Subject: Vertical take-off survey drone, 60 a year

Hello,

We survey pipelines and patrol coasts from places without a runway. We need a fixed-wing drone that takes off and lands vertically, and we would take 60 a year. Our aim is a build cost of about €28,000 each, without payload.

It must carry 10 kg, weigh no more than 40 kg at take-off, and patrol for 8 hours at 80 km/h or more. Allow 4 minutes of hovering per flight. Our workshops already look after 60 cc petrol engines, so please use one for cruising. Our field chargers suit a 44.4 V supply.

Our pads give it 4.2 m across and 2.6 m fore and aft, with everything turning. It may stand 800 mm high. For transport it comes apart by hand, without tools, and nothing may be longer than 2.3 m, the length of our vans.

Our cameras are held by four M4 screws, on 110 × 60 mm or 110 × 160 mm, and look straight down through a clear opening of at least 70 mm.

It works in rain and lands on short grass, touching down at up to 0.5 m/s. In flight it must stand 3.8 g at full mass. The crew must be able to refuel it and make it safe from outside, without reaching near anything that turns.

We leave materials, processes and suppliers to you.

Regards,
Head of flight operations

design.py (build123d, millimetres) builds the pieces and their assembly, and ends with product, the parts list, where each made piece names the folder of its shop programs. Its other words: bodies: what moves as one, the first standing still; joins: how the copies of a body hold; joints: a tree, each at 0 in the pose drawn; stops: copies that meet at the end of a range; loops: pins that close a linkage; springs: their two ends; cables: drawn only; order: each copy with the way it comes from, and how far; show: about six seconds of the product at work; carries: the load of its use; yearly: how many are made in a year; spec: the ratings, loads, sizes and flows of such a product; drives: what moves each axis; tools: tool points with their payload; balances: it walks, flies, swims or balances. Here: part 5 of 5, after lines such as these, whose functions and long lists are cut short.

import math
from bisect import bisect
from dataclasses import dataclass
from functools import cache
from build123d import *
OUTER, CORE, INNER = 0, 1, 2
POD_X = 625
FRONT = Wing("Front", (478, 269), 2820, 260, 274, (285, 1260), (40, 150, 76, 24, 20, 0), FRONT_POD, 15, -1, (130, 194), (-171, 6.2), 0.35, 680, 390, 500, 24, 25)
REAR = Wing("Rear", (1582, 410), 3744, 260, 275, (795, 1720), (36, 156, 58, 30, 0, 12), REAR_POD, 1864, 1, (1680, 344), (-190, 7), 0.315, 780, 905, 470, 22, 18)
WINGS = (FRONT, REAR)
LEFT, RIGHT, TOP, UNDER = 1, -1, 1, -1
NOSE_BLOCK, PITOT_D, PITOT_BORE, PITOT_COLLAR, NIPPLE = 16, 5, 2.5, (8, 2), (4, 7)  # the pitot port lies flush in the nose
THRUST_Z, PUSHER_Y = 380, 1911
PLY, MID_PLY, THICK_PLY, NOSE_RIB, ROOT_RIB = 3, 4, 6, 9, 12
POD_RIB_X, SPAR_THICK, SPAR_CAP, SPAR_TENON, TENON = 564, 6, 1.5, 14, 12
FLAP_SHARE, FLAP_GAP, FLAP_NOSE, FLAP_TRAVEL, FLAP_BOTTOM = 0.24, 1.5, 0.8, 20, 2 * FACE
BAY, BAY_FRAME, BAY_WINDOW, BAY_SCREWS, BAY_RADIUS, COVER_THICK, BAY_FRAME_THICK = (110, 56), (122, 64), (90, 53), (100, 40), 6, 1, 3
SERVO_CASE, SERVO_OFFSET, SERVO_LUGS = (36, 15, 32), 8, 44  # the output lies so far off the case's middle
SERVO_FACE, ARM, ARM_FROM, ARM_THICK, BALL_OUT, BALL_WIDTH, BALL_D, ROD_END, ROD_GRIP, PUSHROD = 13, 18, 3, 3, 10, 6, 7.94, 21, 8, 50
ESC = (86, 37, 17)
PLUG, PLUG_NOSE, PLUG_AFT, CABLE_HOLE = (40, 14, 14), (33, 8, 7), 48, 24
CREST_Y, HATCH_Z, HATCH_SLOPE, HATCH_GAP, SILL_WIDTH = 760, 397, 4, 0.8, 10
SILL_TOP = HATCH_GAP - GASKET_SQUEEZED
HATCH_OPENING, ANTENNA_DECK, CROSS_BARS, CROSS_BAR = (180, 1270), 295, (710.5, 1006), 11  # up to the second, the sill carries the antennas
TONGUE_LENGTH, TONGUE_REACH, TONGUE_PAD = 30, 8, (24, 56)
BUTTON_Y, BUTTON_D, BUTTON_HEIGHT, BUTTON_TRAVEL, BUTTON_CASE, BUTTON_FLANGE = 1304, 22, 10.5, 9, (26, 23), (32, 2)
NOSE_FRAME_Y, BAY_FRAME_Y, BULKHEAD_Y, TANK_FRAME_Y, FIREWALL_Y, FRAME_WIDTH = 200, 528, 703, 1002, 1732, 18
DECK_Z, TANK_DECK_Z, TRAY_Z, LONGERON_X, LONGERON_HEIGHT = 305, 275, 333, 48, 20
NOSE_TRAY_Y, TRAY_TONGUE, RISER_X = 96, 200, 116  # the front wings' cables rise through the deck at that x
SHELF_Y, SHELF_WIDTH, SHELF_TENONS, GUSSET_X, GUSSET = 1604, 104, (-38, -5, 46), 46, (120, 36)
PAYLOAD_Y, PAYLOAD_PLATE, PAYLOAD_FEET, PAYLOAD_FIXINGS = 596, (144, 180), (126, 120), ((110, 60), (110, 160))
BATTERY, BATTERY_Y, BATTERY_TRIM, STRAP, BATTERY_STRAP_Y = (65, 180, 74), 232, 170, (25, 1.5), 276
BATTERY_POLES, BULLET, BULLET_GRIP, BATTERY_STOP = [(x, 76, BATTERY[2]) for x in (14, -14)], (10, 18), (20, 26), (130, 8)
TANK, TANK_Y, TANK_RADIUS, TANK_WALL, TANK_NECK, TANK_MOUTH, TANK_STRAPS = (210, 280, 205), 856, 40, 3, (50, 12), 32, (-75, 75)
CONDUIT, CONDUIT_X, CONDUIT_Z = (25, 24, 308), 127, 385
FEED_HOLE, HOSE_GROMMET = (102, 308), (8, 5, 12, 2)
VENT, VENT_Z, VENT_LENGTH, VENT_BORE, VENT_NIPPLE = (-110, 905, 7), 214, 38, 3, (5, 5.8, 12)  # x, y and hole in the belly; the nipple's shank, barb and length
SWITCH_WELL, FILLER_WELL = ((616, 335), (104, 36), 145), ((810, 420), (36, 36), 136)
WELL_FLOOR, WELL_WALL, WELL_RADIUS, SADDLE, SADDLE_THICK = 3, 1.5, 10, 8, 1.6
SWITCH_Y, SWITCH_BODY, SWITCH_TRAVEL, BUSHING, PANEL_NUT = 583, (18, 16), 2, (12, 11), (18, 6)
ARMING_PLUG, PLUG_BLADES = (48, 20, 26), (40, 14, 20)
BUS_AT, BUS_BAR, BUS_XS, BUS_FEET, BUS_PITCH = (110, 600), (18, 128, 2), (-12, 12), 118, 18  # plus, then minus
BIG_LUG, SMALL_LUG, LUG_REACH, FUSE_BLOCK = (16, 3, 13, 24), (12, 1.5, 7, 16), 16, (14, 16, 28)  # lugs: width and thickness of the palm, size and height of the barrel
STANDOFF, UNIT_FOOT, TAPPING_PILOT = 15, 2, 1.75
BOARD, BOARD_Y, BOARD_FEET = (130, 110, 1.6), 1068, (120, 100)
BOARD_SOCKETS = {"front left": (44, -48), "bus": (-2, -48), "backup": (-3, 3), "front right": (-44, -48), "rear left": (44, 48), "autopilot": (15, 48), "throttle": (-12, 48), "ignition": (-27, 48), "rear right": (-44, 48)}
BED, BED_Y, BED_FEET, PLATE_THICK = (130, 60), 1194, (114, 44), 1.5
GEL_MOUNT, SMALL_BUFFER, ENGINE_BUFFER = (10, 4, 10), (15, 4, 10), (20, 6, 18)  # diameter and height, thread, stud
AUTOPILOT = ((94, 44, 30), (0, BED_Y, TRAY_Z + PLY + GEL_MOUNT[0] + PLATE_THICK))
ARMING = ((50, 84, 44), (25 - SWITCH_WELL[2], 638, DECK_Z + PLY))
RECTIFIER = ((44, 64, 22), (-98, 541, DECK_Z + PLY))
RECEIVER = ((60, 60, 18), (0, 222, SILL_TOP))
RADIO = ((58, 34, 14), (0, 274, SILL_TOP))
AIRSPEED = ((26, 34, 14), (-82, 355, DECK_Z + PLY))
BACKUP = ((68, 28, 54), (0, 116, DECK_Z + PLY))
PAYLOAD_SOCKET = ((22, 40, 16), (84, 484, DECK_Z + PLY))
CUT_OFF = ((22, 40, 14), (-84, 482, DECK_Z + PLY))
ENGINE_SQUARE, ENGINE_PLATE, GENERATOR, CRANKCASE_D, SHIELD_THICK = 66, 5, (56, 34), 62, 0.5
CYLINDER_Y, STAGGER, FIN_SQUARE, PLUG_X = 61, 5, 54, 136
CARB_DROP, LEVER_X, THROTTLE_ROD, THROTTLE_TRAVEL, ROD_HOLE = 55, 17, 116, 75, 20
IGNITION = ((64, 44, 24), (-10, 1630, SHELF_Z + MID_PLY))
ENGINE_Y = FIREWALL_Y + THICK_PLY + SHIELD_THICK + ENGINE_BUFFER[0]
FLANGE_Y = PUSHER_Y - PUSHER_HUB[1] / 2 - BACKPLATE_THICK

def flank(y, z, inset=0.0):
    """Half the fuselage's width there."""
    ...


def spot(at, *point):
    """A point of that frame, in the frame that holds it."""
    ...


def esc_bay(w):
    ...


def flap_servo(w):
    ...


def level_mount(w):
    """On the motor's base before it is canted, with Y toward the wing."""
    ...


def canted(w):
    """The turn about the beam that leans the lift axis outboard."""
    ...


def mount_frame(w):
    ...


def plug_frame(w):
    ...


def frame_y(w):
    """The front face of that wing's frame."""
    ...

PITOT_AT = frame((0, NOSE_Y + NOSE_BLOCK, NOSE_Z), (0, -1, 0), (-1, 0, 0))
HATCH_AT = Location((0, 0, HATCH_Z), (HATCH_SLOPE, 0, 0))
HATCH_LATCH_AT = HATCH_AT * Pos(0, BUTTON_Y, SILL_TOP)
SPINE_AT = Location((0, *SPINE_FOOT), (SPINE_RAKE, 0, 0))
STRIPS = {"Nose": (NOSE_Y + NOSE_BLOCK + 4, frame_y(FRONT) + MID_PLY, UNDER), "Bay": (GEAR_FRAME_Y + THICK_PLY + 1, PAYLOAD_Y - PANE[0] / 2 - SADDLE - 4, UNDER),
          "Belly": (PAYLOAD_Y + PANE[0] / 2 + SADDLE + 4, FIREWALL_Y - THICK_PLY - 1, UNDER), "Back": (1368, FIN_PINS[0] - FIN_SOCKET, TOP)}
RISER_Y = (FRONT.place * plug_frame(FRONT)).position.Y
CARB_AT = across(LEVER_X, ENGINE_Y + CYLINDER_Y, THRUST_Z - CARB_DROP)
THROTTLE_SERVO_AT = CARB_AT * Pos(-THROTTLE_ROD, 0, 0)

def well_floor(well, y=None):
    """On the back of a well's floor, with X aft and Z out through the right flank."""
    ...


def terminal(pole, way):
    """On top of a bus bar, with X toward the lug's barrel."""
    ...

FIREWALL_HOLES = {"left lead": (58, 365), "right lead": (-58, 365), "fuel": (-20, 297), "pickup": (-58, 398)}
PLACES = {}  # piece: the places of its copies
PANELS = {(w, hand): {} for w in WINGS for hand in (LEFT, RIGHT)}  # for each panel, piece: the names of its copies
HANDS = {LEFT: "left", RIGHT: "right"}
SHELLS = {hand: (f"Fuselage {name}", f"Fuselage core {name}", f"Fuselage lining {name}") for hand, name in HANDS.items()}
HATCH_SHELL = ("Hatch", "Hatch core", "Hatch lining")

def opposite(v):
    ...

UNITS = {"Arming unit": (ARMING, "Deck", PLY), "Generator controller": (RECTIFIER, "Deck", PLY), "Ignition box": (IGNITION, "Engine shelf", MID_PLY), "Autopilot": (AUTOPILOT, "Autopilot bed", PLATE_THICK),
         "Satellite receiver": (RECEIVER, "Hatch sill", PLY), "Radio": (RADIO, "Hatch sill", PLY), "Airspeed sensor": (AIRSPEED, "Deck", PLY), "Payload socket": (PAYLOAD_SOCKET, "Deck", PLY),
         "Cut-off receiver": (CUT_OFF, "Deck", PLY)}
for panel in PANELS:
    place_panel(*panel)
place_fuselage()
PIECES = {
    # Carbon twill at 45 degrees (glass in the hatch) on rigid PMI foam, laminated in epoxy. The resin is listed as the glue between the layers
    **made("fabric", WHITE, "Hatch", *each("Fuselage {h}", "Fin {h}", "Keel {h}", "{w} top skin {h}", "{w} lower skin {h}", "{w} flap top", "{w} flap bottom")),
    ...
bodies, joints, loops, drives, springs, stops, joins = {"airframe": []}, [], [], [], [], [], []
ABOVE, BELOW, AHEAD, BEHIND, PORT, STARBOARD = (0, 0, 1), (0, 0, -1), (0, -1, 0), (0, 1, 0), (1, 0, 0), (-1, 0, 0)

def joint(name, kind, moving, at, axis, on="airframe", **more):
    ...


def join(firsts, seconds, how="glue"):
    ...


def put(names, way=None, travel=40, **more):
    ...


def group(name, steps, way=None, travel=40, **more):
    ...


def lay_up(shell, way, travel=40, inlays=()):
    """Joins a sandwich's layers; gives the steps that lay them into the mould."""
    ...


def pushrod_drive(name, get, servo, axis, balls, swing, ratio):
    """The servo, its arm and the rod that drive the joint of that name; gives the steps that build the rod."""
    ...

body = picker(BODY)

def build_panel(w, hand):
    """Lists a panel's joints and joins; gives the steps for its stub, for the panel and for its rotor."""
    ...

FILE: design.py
def build_aircraft():
    roots, wings, rotors = (sum(steps, []) for steps in zip(*(build_panel(*panel) for panel in PANELS)))
    joint("pusher", "hinge", body("Crankshaft", "Spinner backplate", "Pusher", "Pusher clamp", "Pusher screw", "Spinner", "Spinner screw"), (0, FLANGE_Y, THRUST_Z), BEHIND)
    drives.append({"joint": "pusher", "by": body("Engine", "Crankshaft"), "rated": 5, "peak": 5.8, "speed": 48000, "brake": False})
    joint("throttle", "hinge", [*body("Throttle lever"), body("Rod end ball")[1], body("Link screw")[1]], CARB_AT.position, PORT, range=[-THROTTLE_TRAVEL / 2, THROTTLE_TRAVEL / 2])
    rod = pushrod_drive("throttle", body, THROTTLE_SERVO_AT.position, PORT, [spot(at, 0, -ARM, BALL_OUT) for at in (THROTTLE_SERVO_AT, CARB_AT)], 38, 1)
    forward, up = (spot(HATCH_AT, *way) - HATCH_AT.position for way in (AHEAD, ABOVE))
    joint("hatch button", "slide", body("Hatch button"), HATCH_LATCH_AT.position, -up, range=[0, BUTTON_TRAVEL])
    stops.extend({"joint": "hatch button", "at": at, "between": body("Hatch button", "Hatch latch")} for at in (0, BUTTON_TRAVEL))
    # Slid forward, the hatch is free of its tongues and is lifted away; the springs and catches of both buttons and of the arming plug lie inside their bought cases
    formers = body("Front hatch former", "Rear hatch former")
    joint("hatch", "slide", body(*HATCH_SHELL, "Hatch frame", "Hatch tongue", "Button collar") + formers, spot(HATCH_AT, 0, CREST_Y, SILL_TOP), forward, range=[0, TONGUE_REACH + 1],
          after={"hatch button": BUTTON_TRAVEL}, lifts_off=True)
    stops.extend({"joint": "hatch", "at": at, "between": ["Hatch tongue-2", "Hatch sill-1"]} for at in (0, TONGUE_REACH + 1))
    joint("arming plug", "slide", body("Arming plug"), PLACES["Arming plug"][0].position, STARBOARD, range=[0, PLUG_BLADES[2] + WELL_FLOOR], comes_out=True)
    stops.append({"joint": "arming plug", "at": 0, "between": body("Arming plug", "Arming unit")})
    joint("backup switch", "slide", body("Switch button"), PLACES["Switch button"][0].position, PORT, range=[0, SWITCH_TRAVEL])
    stops.extend({"joint": "backup switch", "at": at, "between": body("Switch button", "Backup switch")} for at in (0, SWITCH_TRAVEL))

    linings, cheeks = body(*(SHELLS[hand][INNER] for hand in HANDS)), body("Sleeve cheek")
    halves = {hand: lay_up(body(*SHELLS[hand]), (-hand, 0, 0), FRONT.root, [PANELS[w, hand][piece][0] for w in WINGS for piece in ("stub rib", "fillet doubler")]) for hand in HANDS}
    for left, right in zip(*SHELLS.values()):
        join(body(left), body(right))
    join(linings[1:], body("Tank vent", "Switch well", "Filler well"))
    join(linings, body("Nose frame", "Front frame", "Gear frame", "Bay frame", "Tank bulkhead", "Tank frame", "Rear frame", "Keel frame", "Tail frame", "Hatch sill", "Fin socket",
                       "Nose tray", "Deck", "Tank deck", "Avionics tray", "Window frame", *(f"{name} strip" for name in STRIPS)))
    join(body("Nose block", "Air scoop"), body("Fuselage left", "Fuselage right"))
    join(body("Longeron"), body("Front frame", "Gear frame", "Bay frame", "Tank bulkhead", "Deck"))
    join(body("Tank longeron"), body("Tank bulkhead", "Tank frame", "Tank deck"))
    join(body("Tray rail"), body("Tank frame", "Rear frame", "Avionics tray"))
    join(body("Hatch sill"), body("Front frame", "Tank bulkhead", "Tank frame"))
    join(body("Gear beam"), body("Front frame", "Gear frame"))
    join(body("Tank bulkhead", "Tank frame"), body("Tank deck", "Conduit", "Belly strip"))
    join(body("Rear frame", "Keel frame"), body("Belly strip", "Back strip"))
    join(body("Nose frame", "Front frame"), body("Nose tray", "Nose strip"))
    join(body("Bay frame"), body("Bay strip"))
    join(body("Avionics tray"), body("Tank frame", "Rear frame"))
    join(body("Window frame"), body("Window pane"))
    join(body("Payload plate"), body("Payload nut plate"))
    join(body("Front frame", "Front sleeve"), cheeks[:2])
    join(body("Rear frame", "Rear sleeve"), cheeks[2:])
    join(body("Firewall"), body("Engine shelf"))
    join(body("Shelf gusset"), body("Firewall", "Engine shelf"))
    join(body("Tail frame"), body("Tail nut plate", "Fin socket"))
    join(body("Keel spine"), body("Keel rib", "Wear shoe", "Keel frame"))
    front_stop, rear_stop = body("Battery stop")
    join(body("Nose tray"), [front_stop])
    join(body("Deck"), [rear_stop, *body("Front frame", "Gear frame", "Bay frame", "Tank bulkhead", "Bus base")])
    join(body("Button collar"), body("Hatch frame", "Hatch lining"))
    for unit, (_, tray, _) in UNITS.items():
        join(body(f"{unit} nuts"), body(tray))
    join(body("Nose block"), body("Pitot port"))
    join(body("Hatch sill"), body("Hatch gasket", "Hatch latch"))
    join(body("Hatch frame"), body("Hatch lining", "Hatch tongue"))
    join(formers, body("Hatch lining", "Hatch frame"))
    join(body("Fin left"), body("Fin right"))
    join(body("Lower fin rib", "Upper fin rib"), body("Fin left", "Fin right", "Fin pin"))
    join(body("Keel left", "Keel right"), body("Keel root rib", "Keel rib", "Wear shoe"))
    join(body("Keel root rib"), body("Fuselage left", "Fuselage right"))
    for host, guest in (("Tank", "Tank stopper"), ("Fin socket", "Fin insert"), ("Firewall", "Grommet"), ("Heat shield", "Grommet"), ("Tank frame", "Hose grommet")):
        join(body(host), body(guest), "press")
    for k, plug in enumerate(body("Battery plug")):
        join([body("Lift battery")[k // 2]], [plug], "press")
    join(body("Backup strap"), body("Backup battery", "Nose tray"), "tie")
    join(body("Tank strap"), body("Tank", "Tank deck"), "tie")
    join(body("Battery strap"), body("Lift battery", "Nose tray"), "tie")

    def nut_plates(*units, way=BELOW):
        return put(body(*(f"{unit} nuts" for unit in units)), way, 15)

    def screwed(*units, way=ABOVE):
        return [put(body(*units), way, 240), put(body(*(f"{unit} screws" for unit in units)), way, 240)]

    def nutted(piece, way, travel):
        return [put(body(f"{piece} washers"), way, travel), put(body(f"{piece} nuts"), way, travel)]

    spine = spot(SPINE_AT, *ABOVE) - SPINE_AT.position
    avionics = [put(body("Avionics tray")), put(body("Standoff", "Gel mount"), ABOVE), put(body("Standoff screws"), BELOW, 15), *nutted("Gel mount", BELOW, 15), put(body("Tray rail"), BELOW),
                *group("autopilot bed", [put(body("Autopilot bed")), nut_plates("Autopilot")], ABOVE), *nutted("Autopilot bed", ABOVE, 15)]
    deck = [put(body("Deck")), put([rear_stop, *body("Bus base")], ABOVE), nut_plates("Arming unit", "Generator controller", "Airspeed sensor", "Payload socket", "Cut-off receiver"),
            put(body("Bus nut"), ABOVE), put(body("Bus bar"), ABOVE), put(body("Bar screw"), ABOVE)]
    right_half = [*halves[RIGHT], put(body("Tank vent"), ABOVE), put(body("Switch well", "Filler well"), PORT), put(body("Backup switch", "Switch button"), PORT, 20), put(body("Fuel filler"), PORT, 20),
                  put(body("Panel nut"), STARBOARD)]
    # All equipment goes in, and comes out again, through the hatch of the finished airframe
    in_from_the_middle, under_sill = [[0, 0, 30], [-BUS_AT[0], 0, 0], [0, 0, 240]], ("Arming unit", "Generator controller", "Airspeed sensor")
    equipment = [put(body(under_sill[0]), path=[[20, 0, 0], [0, 0, 240]]), put(body(*under_sill[1:]), path=[[0, 0, 30], [20, 0, 0], [0, 0, 240]]),
                 put(body(*(f"{unit} screws" for unit in under_sill)), ABOVE, 240),
                 *screwed("Payload socket", "Cut-off receiver", "Autopilot"), *screwed("Satellite receiver", "Radio", way=up),
                 put(body("Power board"), ABOVE, 240), put(body("Board screw"), ABOVE, 240),
                 put(body("Battery lug", "Ring lug", "Fuse block"), path=in_from_the_middle), put(body("Bus screw"), path=[[0, 0, 50], [-20, 0, 0], [0, 0, 240]]), put(body("Bus cover"), path=in_from_the_middle), put(body("Bus cover screws"), ABOVE, 240),
                 *group("payload plate", [put(body("Payload plate")), put(body("Payload nut plate"), BELOW, 15)], ABOVE, 240), *nutted("Payload plate", ABOVE, 240),
                 put(body("Tank"), ABOVE, 240), put(body("Tank stopper"), ABOVE, 240), put(body("Tank strap"), in_place="wound"),
                 put(body("Backup battery"), path=[[0, 0, THICK_PLY + 2], [0, BATTERY_Y + BATTERY_TRIM - BACKUP[1][1], 0], [0, 0, 240]]), put(body("Backup strap"), in_place="wound")]
    firewall = [put(body("Firewall")), put(body("Heat shield"), BEHIND), put(body("Grommet"), BEHIND, 15),
                put(body("Engine buffer"), BEHIND), put(body("Engine washer"), AHEAD), put(body("Engine nut"), AHEAD),
                put(body("Engine", "Crankshaft", "Throttle lever", "Generator", "Spark plug"), BEHIND, 60), put(body("Engine washers"), BEHIND, 14), put(body("Engine nuts"), BEHIND, 13),
                *group("shelf", [put(body("Engine shelf")), put(body("Shelf gusset"), ABOVE), nut_plates("Ignition box"), *screwed("Ignition box"),
                                 put(body("Servo case", "Servo output"), ABOVE), put(body("Servo screws"), BELOW)], AHEAD),
                *group("throttle rod", rod, path=[[1.5, 0, 0], [0, -240, 0]]), put(body("Link screw"), PORT, 14),
                put(body("Silencer"), BELOW), put(body("Silencer screw"), BELOW, 70)]
    return [
        put(body("Bay frame")), put(body("Longeron"), ABOVE, 30), put(body("Front frame"), AHEAD), put(body("Gear beam"), BELOW, 50), put(body("Gear frame"), BELOW),
        *(put(body(piece)[row], way) for row, way in ((slice(3), AHEAD), (slice(3, 6), BEHIND)) for piece in ("Gear washer", "Gear screw")),
        *group("deck", deck, path=[[0, 4, 0], [0, 0, 200]]), put(body("Small buffer"), ABOVE), *nutted("Small buffer", BELOW, 15),
        put(body("Tank bulkhead"), BEHIND), put(body("Tank longeron"), BEHIND), put(body("Tank deck"), ABOVE), put(body("Tank frame"), BEHIND), put(body("Conduit"), BEHIND, 320), put(body("Hose grommet"), BEHIND, 15),
        *group("avionics", avionics, BEHIND), put(body("Rear frame"), BEHIND), put(cheeks, AHEAD, 10),
        *group("nose tray", [put(body("Nose tray")), put([front_stop], ABOVE), put(body("Nose frame"), BELOW)], AHEAD),
        *group("sill", [put(body("Hatch sill")), nut_plates("Satellite receiver", "Radio", way=-up)], ABOVE), put(body("Hatch latch", "Hatch button"), -up, 20),
        put(body("Nose strip", "Bay strip", "Belly strip"), BELOW), put(body("Keel frame"), ABOVE), put(body("Back strip"), ABOVE), *group("left half", halves[LEFT], PORT, 200),
        *group("window", [put(body("Window frame")), put(body("Window pane"), ABOVE)], STARBOARD, 200),
        put(body("Nose block"), STARBOARD, 60), put(body("Pitot port"), BEHIND, 20),
        *group("tail frame", [put(body("Fin socket")), put(body("Fin insert"), BEHIND), put(body("Tail frame"), BEHIND), put(body("Tail nut plate"), AHEAD)], STARBOARD, 200),
        *group("right half", right_half, STARBOARD, 200), put(body("Air scoop"), BELOW),
        put(body("Front sleeve", "Rear sleeve"), PORT, 2 * FRONT.root), *roots,
        *group("keel", [put(body("Keel spine")), put(body("Keel root rib"), -spine, 300), put(body("Keel rib"), -spine, 200), put(body("Wear shoe"), -spine), put(body("Keel left"), PORT), put(body("Keel right"), STARBOARD)], -spine, 240),
        *group("power plant", firewall, BEHIND, 170), put(body("Firewall washers"), BEHIND, 25), put(body("Firewall screw"), BEHIND, 25),
        put(body("Leg left", "Leg right"), BELOW), put(body("Leg screw"), BELOW),
        *equipment, *wings,
        *group("fin", [put(body("Lower fin rib")), put(body("Fin pin"), ABOVE, 90), put(body("Upper fin rib"), ABOVE), put(body("Fin left"), PORT), put(body("Fin right"), STARBOARD)], ABOVE, 80),
        put(body("Thumb screw"), BEHIND, 60), *rotors,
        *(put(body(piece), BEHIND, 130) for piece in ("Spinner backplate", "Pusher", "Pusher clamp", "Pusher screw", "Spinner", "Spinner screw")),
        put(body("Lift battery"), path=[[0, BATTERY_TRIM, 0], [0, 0, 240]]), put(body("Battery strap"), in_place="wound"), put(body("Battery plug"), ABOVE), put(body("Hatch gasket"), up),
        *group("hatch", [put(body("Hatch frame")), put(body("Hatch tongue"), -up), put(body("Button collar") + formers, up), *group("hatch shell", lay_up(body(*HATCH_SHELL), -up, 100), up, 100)],
               path=[list(forward * (TONGUE_REACH + 0.5)), list(up * 100)], aside={"Hatch button-1": list(up * -BUTTON_TRAVEL)}),
        put(body("Arming plug"), STARBOARD, 60),
    ]


order = build_aircraft()

# ---------------------------------------------------------------- cables and hoses
AWG2, AWG10, AWG16, AWG22, PHASE, SIGNAL, THIN, HOSE, WIDE_HOSE, PLUG_LEAD = 12, 5, 3, 1.4, 3.5, 4, 2.5, 5, 7, 6  # outside; the FKM hoses' bores are 3 and 4.5
RED, BLACK, GREY, YELLOW = "red rubber", "black rubber", "grey rubber", "yellow rubber"
BOARD_TOP = TRAY_Z + PLY + STANDOFF + BOARD[2]
LOW_RUN, MID_RUN, HIGH_RUN, TOP_RUN = 370, 391, 401, 410  # heights of the looms
# Places in the conduits, outboard and up from the middle: power on the left, signals on the right
POWER_LANES = {("rear left", 0): (-2.7, -7), ("rear left", 1): (2.7, -7), ("rear right", 0): (-2.7, -1.5), ("rear right", 1): (2.7, -1.5), ("board", 0): (-4, 5), ("board", 1): (0, 8), "front left": (8, 3)}
SIGNAL_LANES = {"radio": (8.5, 4.5), "airspeed": (9.5, 0), "receiver": (8.5, -4.5), "payload": (5, -8), "front right": (0, -9.5), "generator": (4, 8), "starter": (3.5, 2.5), "current": (3.5, -2.5),
                ("backup", 0): (-1.5, 9), ("backup", 1): (-1.5, 5), ("ignition", 0): (-7, 1), ("ignition", 1): (-6, -4.5)}
cables = []


def lead(d, finish, *points):
    """Straight from point to point, with bends of four diameters' radius where there is room."""
    points = [Vector(p) for p in points]
    runs = [b - a for a, b in zip(points, points[1:])]
    wants = [0, *(4 * d * math.tan(math.radians(a.get_angle(b)) / 2) + 1 for a, b in zip(runs, runs[1:])), 0]
    room = [min(1, 0.98 * run.length / (a + b or 1)) for run, a, b in zip(runs, wants, wants[1:])]
    cuts = [want * min(room[max(k - 1, 0) : k + 1]) for k, want in enumerate(wants)]
    marks = [(p + run.normalized() * far, run.normalized()) for k, run in enumerate(runs) for p, far in ((points[k], cuts[k]), (points[k + 1], -cuts[k + 1]))]
    cables.append({"d": d, "finish": finish, "through": [["airframe", list(p), list(way)] for p, way in marks]})


def ribbon(d, finishes, side, *points, run=lead):
    """Wires that lie side by side."""
    for k, finish in enumerate(finishes):
        run(d, finish, *(Vector(p) + Vector(side) * d * (k - (len(finishes) - 1) / 2) for p in points))


def drop(x, y, z, height):
    """The last two points of a lead that comes down onto a terminal."""
    return (x, y, height), (x, y, z)


def to_bar(pole, way, height, *shift):
    top = BIG_LUG[3] if way == "battery" else FUSE_BLOCK[2] if (pole, way) == (0, "fused") else SMALL_LUG[3]
    return drop(*(spot(terminal(pole, way), LUG_REACH, 0, top) + Vector(*shift)), height)


def conduit(lane, before=12, after=12):
    """Two points on a lead's way aft past the tank."""
    hand, (x, z) = (LEFT, POWER_LANES[lane]) if lane in POWER_LANES else (RIGHT, SIGNAL_LANES[lane])
    return [Vector(hand * (CONDUIT_X + x), y, CONDUIT_Z + z) for y in (BULKHEAD_Y - before, TANK_FRAME_Y + PLY + after)]


def to_board(socket, height, aside=0.0):
    x, y = BOARD_SOCKETS[socket]
    return drop(x + aside, BOARD_Y + y, BOARD_TOP, height)


def to_unit(unit, face, *shift, far=20):
    """The last two points of a lead that is plugged into that face of a box."""
    size, foot = unit
    socket = Vector(foot) + Vector(0, 0, size[2] / 2) + Vector(*(f * s / 2 for f, s in zip(face, size))) + Vector(*shift)
    return socket + Vector(face) * far, socket


def wire_panel(w, hand):
    def sided(d, finish, *points):
        lead(d, finish, *map(side, points))

    name, side = f"{w.name.lower()} {HANDS[hand]}", lambda p: Vector(p) if hand == LEFT else opposite(Vector(p))
    inside = lambda *points: [spot(w.place, *p) for p in points]
    plug, esc, servo, motor = plug_frame(w), esc_bay(w) * Pos(0, 0, COVER_THICK + ESC[2] / 2), flap_servo(w), level_mount(w).position
    _, hole_y, hole_z = (w.place * plug).position
    wall = flank(hole_y, hole_z)
    for k, (d, finish, pin) in enumerate(((AWG10, RED, -13), (AWG10, BLACK, -4), (SIGNAL, GREY, 9))):
        y = hole_y + 6 * (k - 1)
        root = [*inside(spot(plug, pin, 0, -PLUG[2]), spot(plug, pin, 0, -PLUG[2] - 20)), (wall + 25, y, hole_z)]
        if w is FRONT and k < 2:
            x, z, under = RISER_X - 3 + 3 * hand, LOW_RUN - 5 * (k + 1 - hand), DECK_Z - LONGERON_HEIGHT - 15
            way = [(RISER_X, y, hole_z), (LONGERON_X + 20, y, under)] * (hand == RIGHT)
            end = [(x, y, hole_z if hand == LEFT else under), (x, y, z), (x, RISER_Y + 110, z), *to_bar(k, name, z)]
        elif w is FRONT:
            way = [(RISER_X, y, hole_z), (RISER_X, y, DECK_Z + 30), (RISER_X + 8, y + 40, DECK_Z + 42)]
            end = [*conduit(name, 190), *to_board(name, MID_RUN)]
        elif k < 2:
            lane, z = conduit((name, k), 24, 40), HIGH_RUN + 3 - 3 * hand
            way = [(wall - 14, y, hole_z), (56 - 6 * k, y, HIGH_RUN), (56 - 6 * k, frame_y(REAR) - 30, HIGH_RUN)]
            end = [(80 + 6 * k, BED_Y + 70, z + 12 * k), *lane[::-1], *to_bar(k, name, lane[0].Z - 14 * (hand == RIGHT))]
        else:
            way, end = [(wall - 14, y, hole_z), (44, y, MID_RUN), (44, BED_Y, MID_RUN)], to_board(name, MID_RUN)
        lead(d, finish, *map(side, (*root, *way)), *end)
        over = [(servo.position.X + x, plug.position.Y + pin / 2 + k, 14) for x in (-48, 25)] if w is FRONT else []
        sided(min(d, THIN) if k == 2 else d, finish, *inside(spot(plug, pin, 0, PLUG[2]), spot(plug, pin, 0, PLUG[2] + 20), *over, *(spot(esc, -ESC[0] / 2 - x, 9 * (k - 1), 0) for x in (18, 0))))
    slot_y = esc.position.Y
    past = [] if w is FRONT else [(w.esc_x - 110, slot_y + 30, 6), (w.esc_x + 50, slot_y + 30, 6), (POD_RIB_X - 10, slot_y + 8, 6), (POD_RIB_X + 12, slot_y + 8, 6), (POD_X - 15, slot_y, 17), (POD_X + 20, slot_y, 17)]
    ribbon(AWG22, (BLACK, RED, YELLOW), BEHIND, *inside(spot(plug, 15, 0, PLUG[2]), spot(plug, 15, 0, PLUG[2] + 20), *past, *(spot(servo, 4, 0, -SERVO_CASE[2] - x) for x in (20, 0))), run=sided)
    for k in (-1, 0, 1):
        x = POD_X - 22 + 4.5 * k
        if w is FRONT:
            y, crossing = w.tube[0] - 32 + 4.5 * k, w.esc_x + 26 + 5 * k
            way = [*(spot(esc, 26 + 5 * k, -ESC[1] / 2 - far, 4) for far in (0, 10)), (crossing, w.tube[0] + 9, 22), (crossing, w.tube[0] - 8, 21.5), (crossing + 4, y, 8), (POD_RIB_X - 10, y, 5), (x, y, 5), (x, -250, -3)]
        else:
            y = slot_y - 2 - 4.5 * k
            way = [*(spot(esc, ESC[0] / 2 + far, -2 - 4.5 * k, 0) for far in (0, 15)), (POD_RIB_X - 10, y, 5), (x, y, 5), (x, -20, 2)]
        sided(PHASE, BLACK, *inside(*way), *(spot(canted(w), p) for p in drop(x - 8, motor.Y - 18 * w.way, motor.Z - 3.5 + k, motor.Z + 12)))


def wire_supply():
    """The series link arches between the packs' outer poles. The heavy leads keep clear of the payload's room, and are slack when the packs sit aft."""
    link_in, minus, plus, link_out = (spot(at, 0, 0, BULLET_GRIP[1]) for at in PLACES["Battery plug"])
    arch, turn, ahead, behind = minus.Z + 3.5 * AWG2, BATTERY_STRAP_Y + BATTERY_TRIM + 15, PAYLOAD_Y - PAYLOAD_PLATE[1] / 2 - 8, BULKHEAD_Y - 9
    feed, back = to_bar(0, "battery", TOP_RUN), to_bar(1, "battery", TOP_RUN)
    lead(AWG2, BLACK, *drop(*link_in, arch)[::-1], *drop(*link_out, arch))
    lead(AWG2, RED, *drop(*plus, arch)[::-1], (-78, turn, arch - 20), *drop(*to_unit(ARMING, ABOVE, 14, -22)[1], TOP_RUN))
    lead(AWG2, RED, *drop(*to_unit(ARMING, ABOVE, 17, 0)[1], TOP_RUN)[::-1], (-76, behind, TOP_RUN), (feed[0][0] + 10, behind, TOP_RUN), *feed)
    lead(AWG2, BLACK, *drop(*minus, arch)[::-1], (78, turn, arch - 20), *back)
    switch = well_floor(SWITCH_WELL, SWITCH_Y)
    poles = [[spot(switch, y, 0, -SWITCH_BODY[1] - far) for far in (0, 14)] for y in (-3, 3)]
    for pole, finish in enumerate((RED, BLACK)):
        spread, lane, z = 4.5 - 2.5 * pole, conduit(("board", pole), 60), LOW_RUN + 6 + 4 * pole
        lead(THIN, finish, *to_bar(pole, "fused", lane[0].Z, 0, spread)[::-1], (BUS_AT[0] + 4 * pole, BUS_AT[1], lane[0].Z), *lane, *to_board("bus", lane[0].Z, 2.5 - 5 * pole))
        lead(AWG16, finish, *to_bar(pole, "fused", z, -spread, 0)[::-1], *((hand * 84, ahead, z) for hand in HANDS), *drop(*to_unit(RECTIFIER, ABOVE, 16 - 6 * pole, -5)[1], z))
        lead(THIN, finish, *to_bar(pole, "fused", MID_RUN, 0, -spread)[::-1], (BUS_AT[0] + 12, ahead - 10 - 4 * pole, MID_RUN), *to_unit(PAYLOAD_SOCKET, PORT, 0, 4 - 4 * pole, far=30))
        lane = conduit(("backup", pole), 100)
        beside = [(-BATTERY[0] - 7, y, DECK_Z + 20 + 4 * pole) for y in (BATTERY_Y - BATTERY[1] / 2 - 6, BATTERY_Y)]
        pack = [*to_unit(BACKUP, BEHIND, -26, 0, 4 * pole - 10, far=11)[::-1], *beside, (-96, RISER_Y, LOW_RUN - 26 + 4 * pole), (4 * pole - 112, SWITCH_Y - 12, LOW_RUN - 14)]
        board = [*lane, (lane[0].X + 20, BOARD_Y + 3, lane[0].Z), *to_board("backup", lane[0].Z, 2.5 - 5 * pole)]
        if pole:
            lead(AWG16, finish, *pack, *board)
        else:
            lead(AWG16, finish, *pack, *poles[0][::-1])
            lead(AWG16, finish, *poles[1], *board)


def wire_controls():
    lead(5, GREY, *to_board("autopilot", LOW_RUN)[::-1], (BOARD_SOCKETS["autopilot"][0], BED_Y - AUTOPILOT[0][1] / 2, LOW_RUN))
    lead(THIN, GREY, *to_unit(CUT_OFF, ABOVE, -6, 0, far=16)[::-1], *to_unit(ARMING, AHEAD, 18, 0, 8, far=14))
    from_sill = lambda unit, x: [(x - 25, RISER_Y + 10, MID_RUN), *(spot(HATCH_AT, p) for p in ((x, ANTENNA_DECK + 20, 6), *to_unit(unit, STARBOARD, 0, 8, far=16)))]
    sensors = (("current", THIN, to_unit(ARMING, ABOVE, -12, 14), 30), ("starter", THIN, to_unit(RECTIFIER, ABOVE, -16, 10, far=40), 130),
               ("payload", SIGNAL, [(-84, RISER_Y + 145, MID_RUN - 5), *to_unit(PAYLOAD_SOCKET, ABOVE, 0, 6, far=62)], 170), ("receiver", SIGNAL, from_sill(RECEIVER, -74), 230),
               ("airspeed", SIGNAL, to_unit(AIRSPEED, ABOVE, far=40), 230), ("radio", SIGNAL, from_sill(RADIO, -68), 230))
    for k, (name, d, unit, before) in enumerate(sensors):
        lead(d, GREY, *unit[::-1], *conduit(name, before, 30), *to_unit(AUTOPILOT, STARBOARD, 0, 6 * k - 15, 5, far=36 + 6 * k))

    behind = frame_y(REAR) + 20
    through = lambda hole, before, after: [(FIREWALL_HOLES[hole][0], FIREWALL_Y + y, FIREWALL_HOLES[hole][1]) for y in (-before, after)]
    lane = conduit("generator", 130, 30)
    lead(5, BLACK, *drop(*to_unit(RECTIFIER, ABOVE, -16, -10)[1], MID_RUN)[::-1], *lane, (-70, BED_Y + 60, MID_RUN), (-60, behind, THRUST_Z), *((-18, ENGINE_Y - GENERATOR[1] - y, THRUST_Z) for y in (50, 0)))
    ribbon(AWG22, (RED, BLACK, YELLOW), PORT, *to_board("throttle", MID_RUN)[::-1], (-18, SHELF_Y, MID_RUN), *drop(*spot(THROTTLE_SERVO_AT, -19, SERVO_CASE[1] / 2, -25), 358))
    out, back = conduit(("ignition", 0)), conduit(("ignition", 1))
    lead(SIGNAL, RED, *to_board("ignition", out[0].Z)[::-1], (-84, BOARD_Y + 36, out[0].Z), *out[::-1], *drop(*to_unit(ARMING, ABOVE, 0, 20)[1], out[0].Z))
    lead(SIGNAL, RED, *drop(*to_unit(ARMING, ABOVE, 0, 28)[1], back[0].Z)[::-1], *back, (-76, BOARD_Y + 36, TRAY_Z + 14), (-76, behind, TRAY_Z + 14), *to_unit(IGNITION, AHEAD, -18, 0, far=30))
    lead(THIN, BLACK, *to_unit(IGNITION, ABOVE, -16, 14, far=60)[::-1], *through("pickup", 25, 38), (-16, FIREWALL_Y + 38, FIREWALL_HOLES["pickup"][1]))
    for hand, name in HANDS.items():
        cap = Vector(hand * (PLUG_X - 6), ENGINE_Y + CYLINDER_Y + hand * STAGGER - 5, THRUST_Z)
        lead(PLUG_LEAD, BLACK, *to_unit(IGNITION, ABOVE, hand * 24, -12, far=26)[::-1], *through(f"{name} lead", 25, 38), (cap.X, FIREWALL_Y + 38, THRUST_Z), cap)


def lay_hoses():
    """Feed, vent, fill and pitot. The feed hose has no joint between the tank bay and the carburettor."""
    top, filler = TANK_DECK_Z + PLY + TANK[2] + TANK_NECK[1] + 6, well_floor(FILLER_WELL)
    (x, z), (wall_x, wall_z) = FEED_HOLE, FIREWALL_HOLES["fuel"]
    carburettor = [(-8, ENGINE_Y + CYLINDER_Y - y, THRUST_Z - CARB_DROP - 7) for y in (34, 18)]
    lead(HOSE, YELLOW, (8, TANK_Y + 28, top), (8, TANK_Y + 60, top), (x - 20, TANK_FRAME_Y - 26, top - 14), (x, TANK_FRAME_Y - 21, top - 44), (x, TANK_FRAME_Y - 21, z), (x, TANK_FRAME_Y + 30, z),
         (-30, frame_y(REAR) - 20, TRAY_Z - 32), (-30, SHELF_Y + 10, TRAY_Z - 32), *((wall_x, FIREWALL_Y + y, wall_z) for y in (-40, 25)), *carburettor)
    lead(WIDE_HOSE, YELLOW, (-8, TANK_Y + 28, top), (-8, VENT[1] + 8, top), (-78, VENT[1], top - 4), (*VENT[:2], top - 36), (*VENT[:2], VENT_Z + VENT_LENGTH + VENT_NIPPLE[2]))
    lead(WIDE_HOSE, YELLOW, (-30, TANK_Y, top), (-62, TANK_Y, top), (-110, TANK_Y + 28, top - 26), *(spot(filler, far, 0, -6) for far in (76, 22)))
    lead(HOSE, "white rubber", *(spot(PITOT_AT, 0, 0, -PITOT_COLLAR[1] - NIPPLE[1] - far) for far in (0, 16)), (-BATTERY[0] - 7, BATTERY_Y - BATTERY[1] / 2 - 6, DECK_Z + 34),
         *to_unit(AIRSPEED, AHEAD, far=80))


for panel in PANELS:
    wire_panel(*panel)
wire_supply()
wire_controls()
lay_hoses()

ROTORS = [f"{w.name.lower()} {HANDS[hand]} rotor" for w, hand in PANELS]
FLAPS = {f"{w.name.lower()} {HANDS[hand]} flap": (w.way, hand) for w, hand in PANELS}
product = {
    "name": "Tandem-wing VTOL drone",
    "yearly": 60,
    "pieces": PIECES,
    "bodies": bodies,
    "joins": joins,
    "joints": joints,
    "loops": loops,
    "stops": stops,
    "springs": springs,
    "drives": drives,
    # The centre of gravity lies at y 857 empty and 808 at 40 kg: ahead of the neutral point at every load, without ballast
    "tools": [{"on": "Payload plate-1", "at": [0, PAYLOAD_Y, DECK_Z + PLY + SMALL_BUFFER[0] + MID_PLY], "payload_kg": 10}],
    "carries": [{"on": ["Payload plate-1"], "newtons": 98}, {"on": ["Tank-1"], "newtons": 78}],
    "balances": True,
    # Rails
    #   44.4 V, 140 A in hover, 320 A peak for seconds: two lift batteries (400 A) in series, through plugs and arming switch (350 A), slow 250 A fuse and current sensor
    #       to the bus bars, in 2 AWG silicone wire (290 A for good; 10 W/m in hover, 0.45 K/s at peak); in cruise the generator controller feeds the bars with 6 A.
    #       The arming plug is pulled from outside. It cuts the battery and, by its second pole, the ignition, so every drive stops.
    #   44.4 V branches, fused on the plus bar: generator controller 15 A (16 AWG), power board 7.5 A and payload socket 5 A (18 AWG).
    #   7.4 V, 5 A, three times, from the power board: front servos; rear servos; throttle servo and ignition.
    #   5 V, 3 A, from the power board: the autopilot, and through it receiver, radio and airspeed sensor.
    #   6.6 V, 15 A: the backup battery, through its outside switch (16 AWG). The board keeps it charged to 7.1 V; it feeds any of the four rails whose converter fails.
    # Loads
    #   each lift motor (80 A): bus bars, ring lugs, 10 AWG pair, root socket and plug, speed controller, three phase leads; its throttle signal rides in the wing's signal cable
    #   each flap servo (2.4 A): power board, four-core signal cable, root socket and plug, servo lead
    #   throttle servo: power board, servo lead; starter-generator: three-core cable to its controller, which has a signal cable from the autopilot
    #   ignition box (1 A): the power board's relay, which the autopilot holds shut and which stops the engine when it drops;
    #       two-core cable through the arming switch; two plug leads; the Hall pickup's lead
    #   current sensor, receiver, radio, airspeed sensor, payload socket: one cable each to the autopilot; the autopilot's outputs: one cable to the power board
    #   cut-off receiver: one cable to the arming switch, which feeds it and whose two poles it opens
    "cables": cables,
    "order": order,
    "show": [
        {"move": {rotor: 1080 for rotor in ROTORS}, "seconds": 1.5, "steady": True},
        {"move": {**{rotor: 2160 for rotor in ROTORS}, "pusher": 1080, "throttle": 35}, "seconds": 1.5, "steady": True},
        {"move": {"pusher": 1800, **{flap: way * FLAP_TRAVEL for flap, (way, _) in FLAPS.items()}}, "seconds": 0.7, "steady": True},
        {"move": {"pusher": 2520, **{flap: hand * FLAP_TRAVEL for flap, (_, hand) in FLAPS.items()}}, "seconds": 0.7, "steady": True},
        {"move": {"pusher": 3240, **{flap: -hand * FLAP_TRAVEL for flap, (_, hand) in FLAPS.items()}}, "seconds": 0.7, "steady": True},
        {"move": {**{rotor: 3240 for rotor in ROTORS}, "pusher": 3960, "throttle": -35, **{flap: 0 for flap in FLAPS}}, "seconds": 1.5, "steady": True},
    ],
    "spec": {"size": [REAR.span, None, 696], "grams": 22000, "volts": 44.4,  # the empty mass: 40 kg less 18 kg of fuel and payload
             "flows": [{"of": "air", "bar": 0.01, "in": [*VENT[:2], VENT_Z + 1], "out": [*VENT[:2], VENT_Z + VENT_LENGTH + VENT_NIPPLE[2] - 1], "bore": 2},  # the tank's vent
                       {"of": "air", "bar": 0.01, "in": list(spot(PITOT_AT, 0, 0, NOSE_BLOCK - 1)), "out": list(spot(PITOT_AT, 0, 0, -NIPPLE[1])), "bore": 1.5}],
             "loads": [{"on": f"{w.name} motor mount-1", "newtons": 157, "way": list(ABOVE), "at": list(mount_frame(w).position)} for w in WINGS]},
}
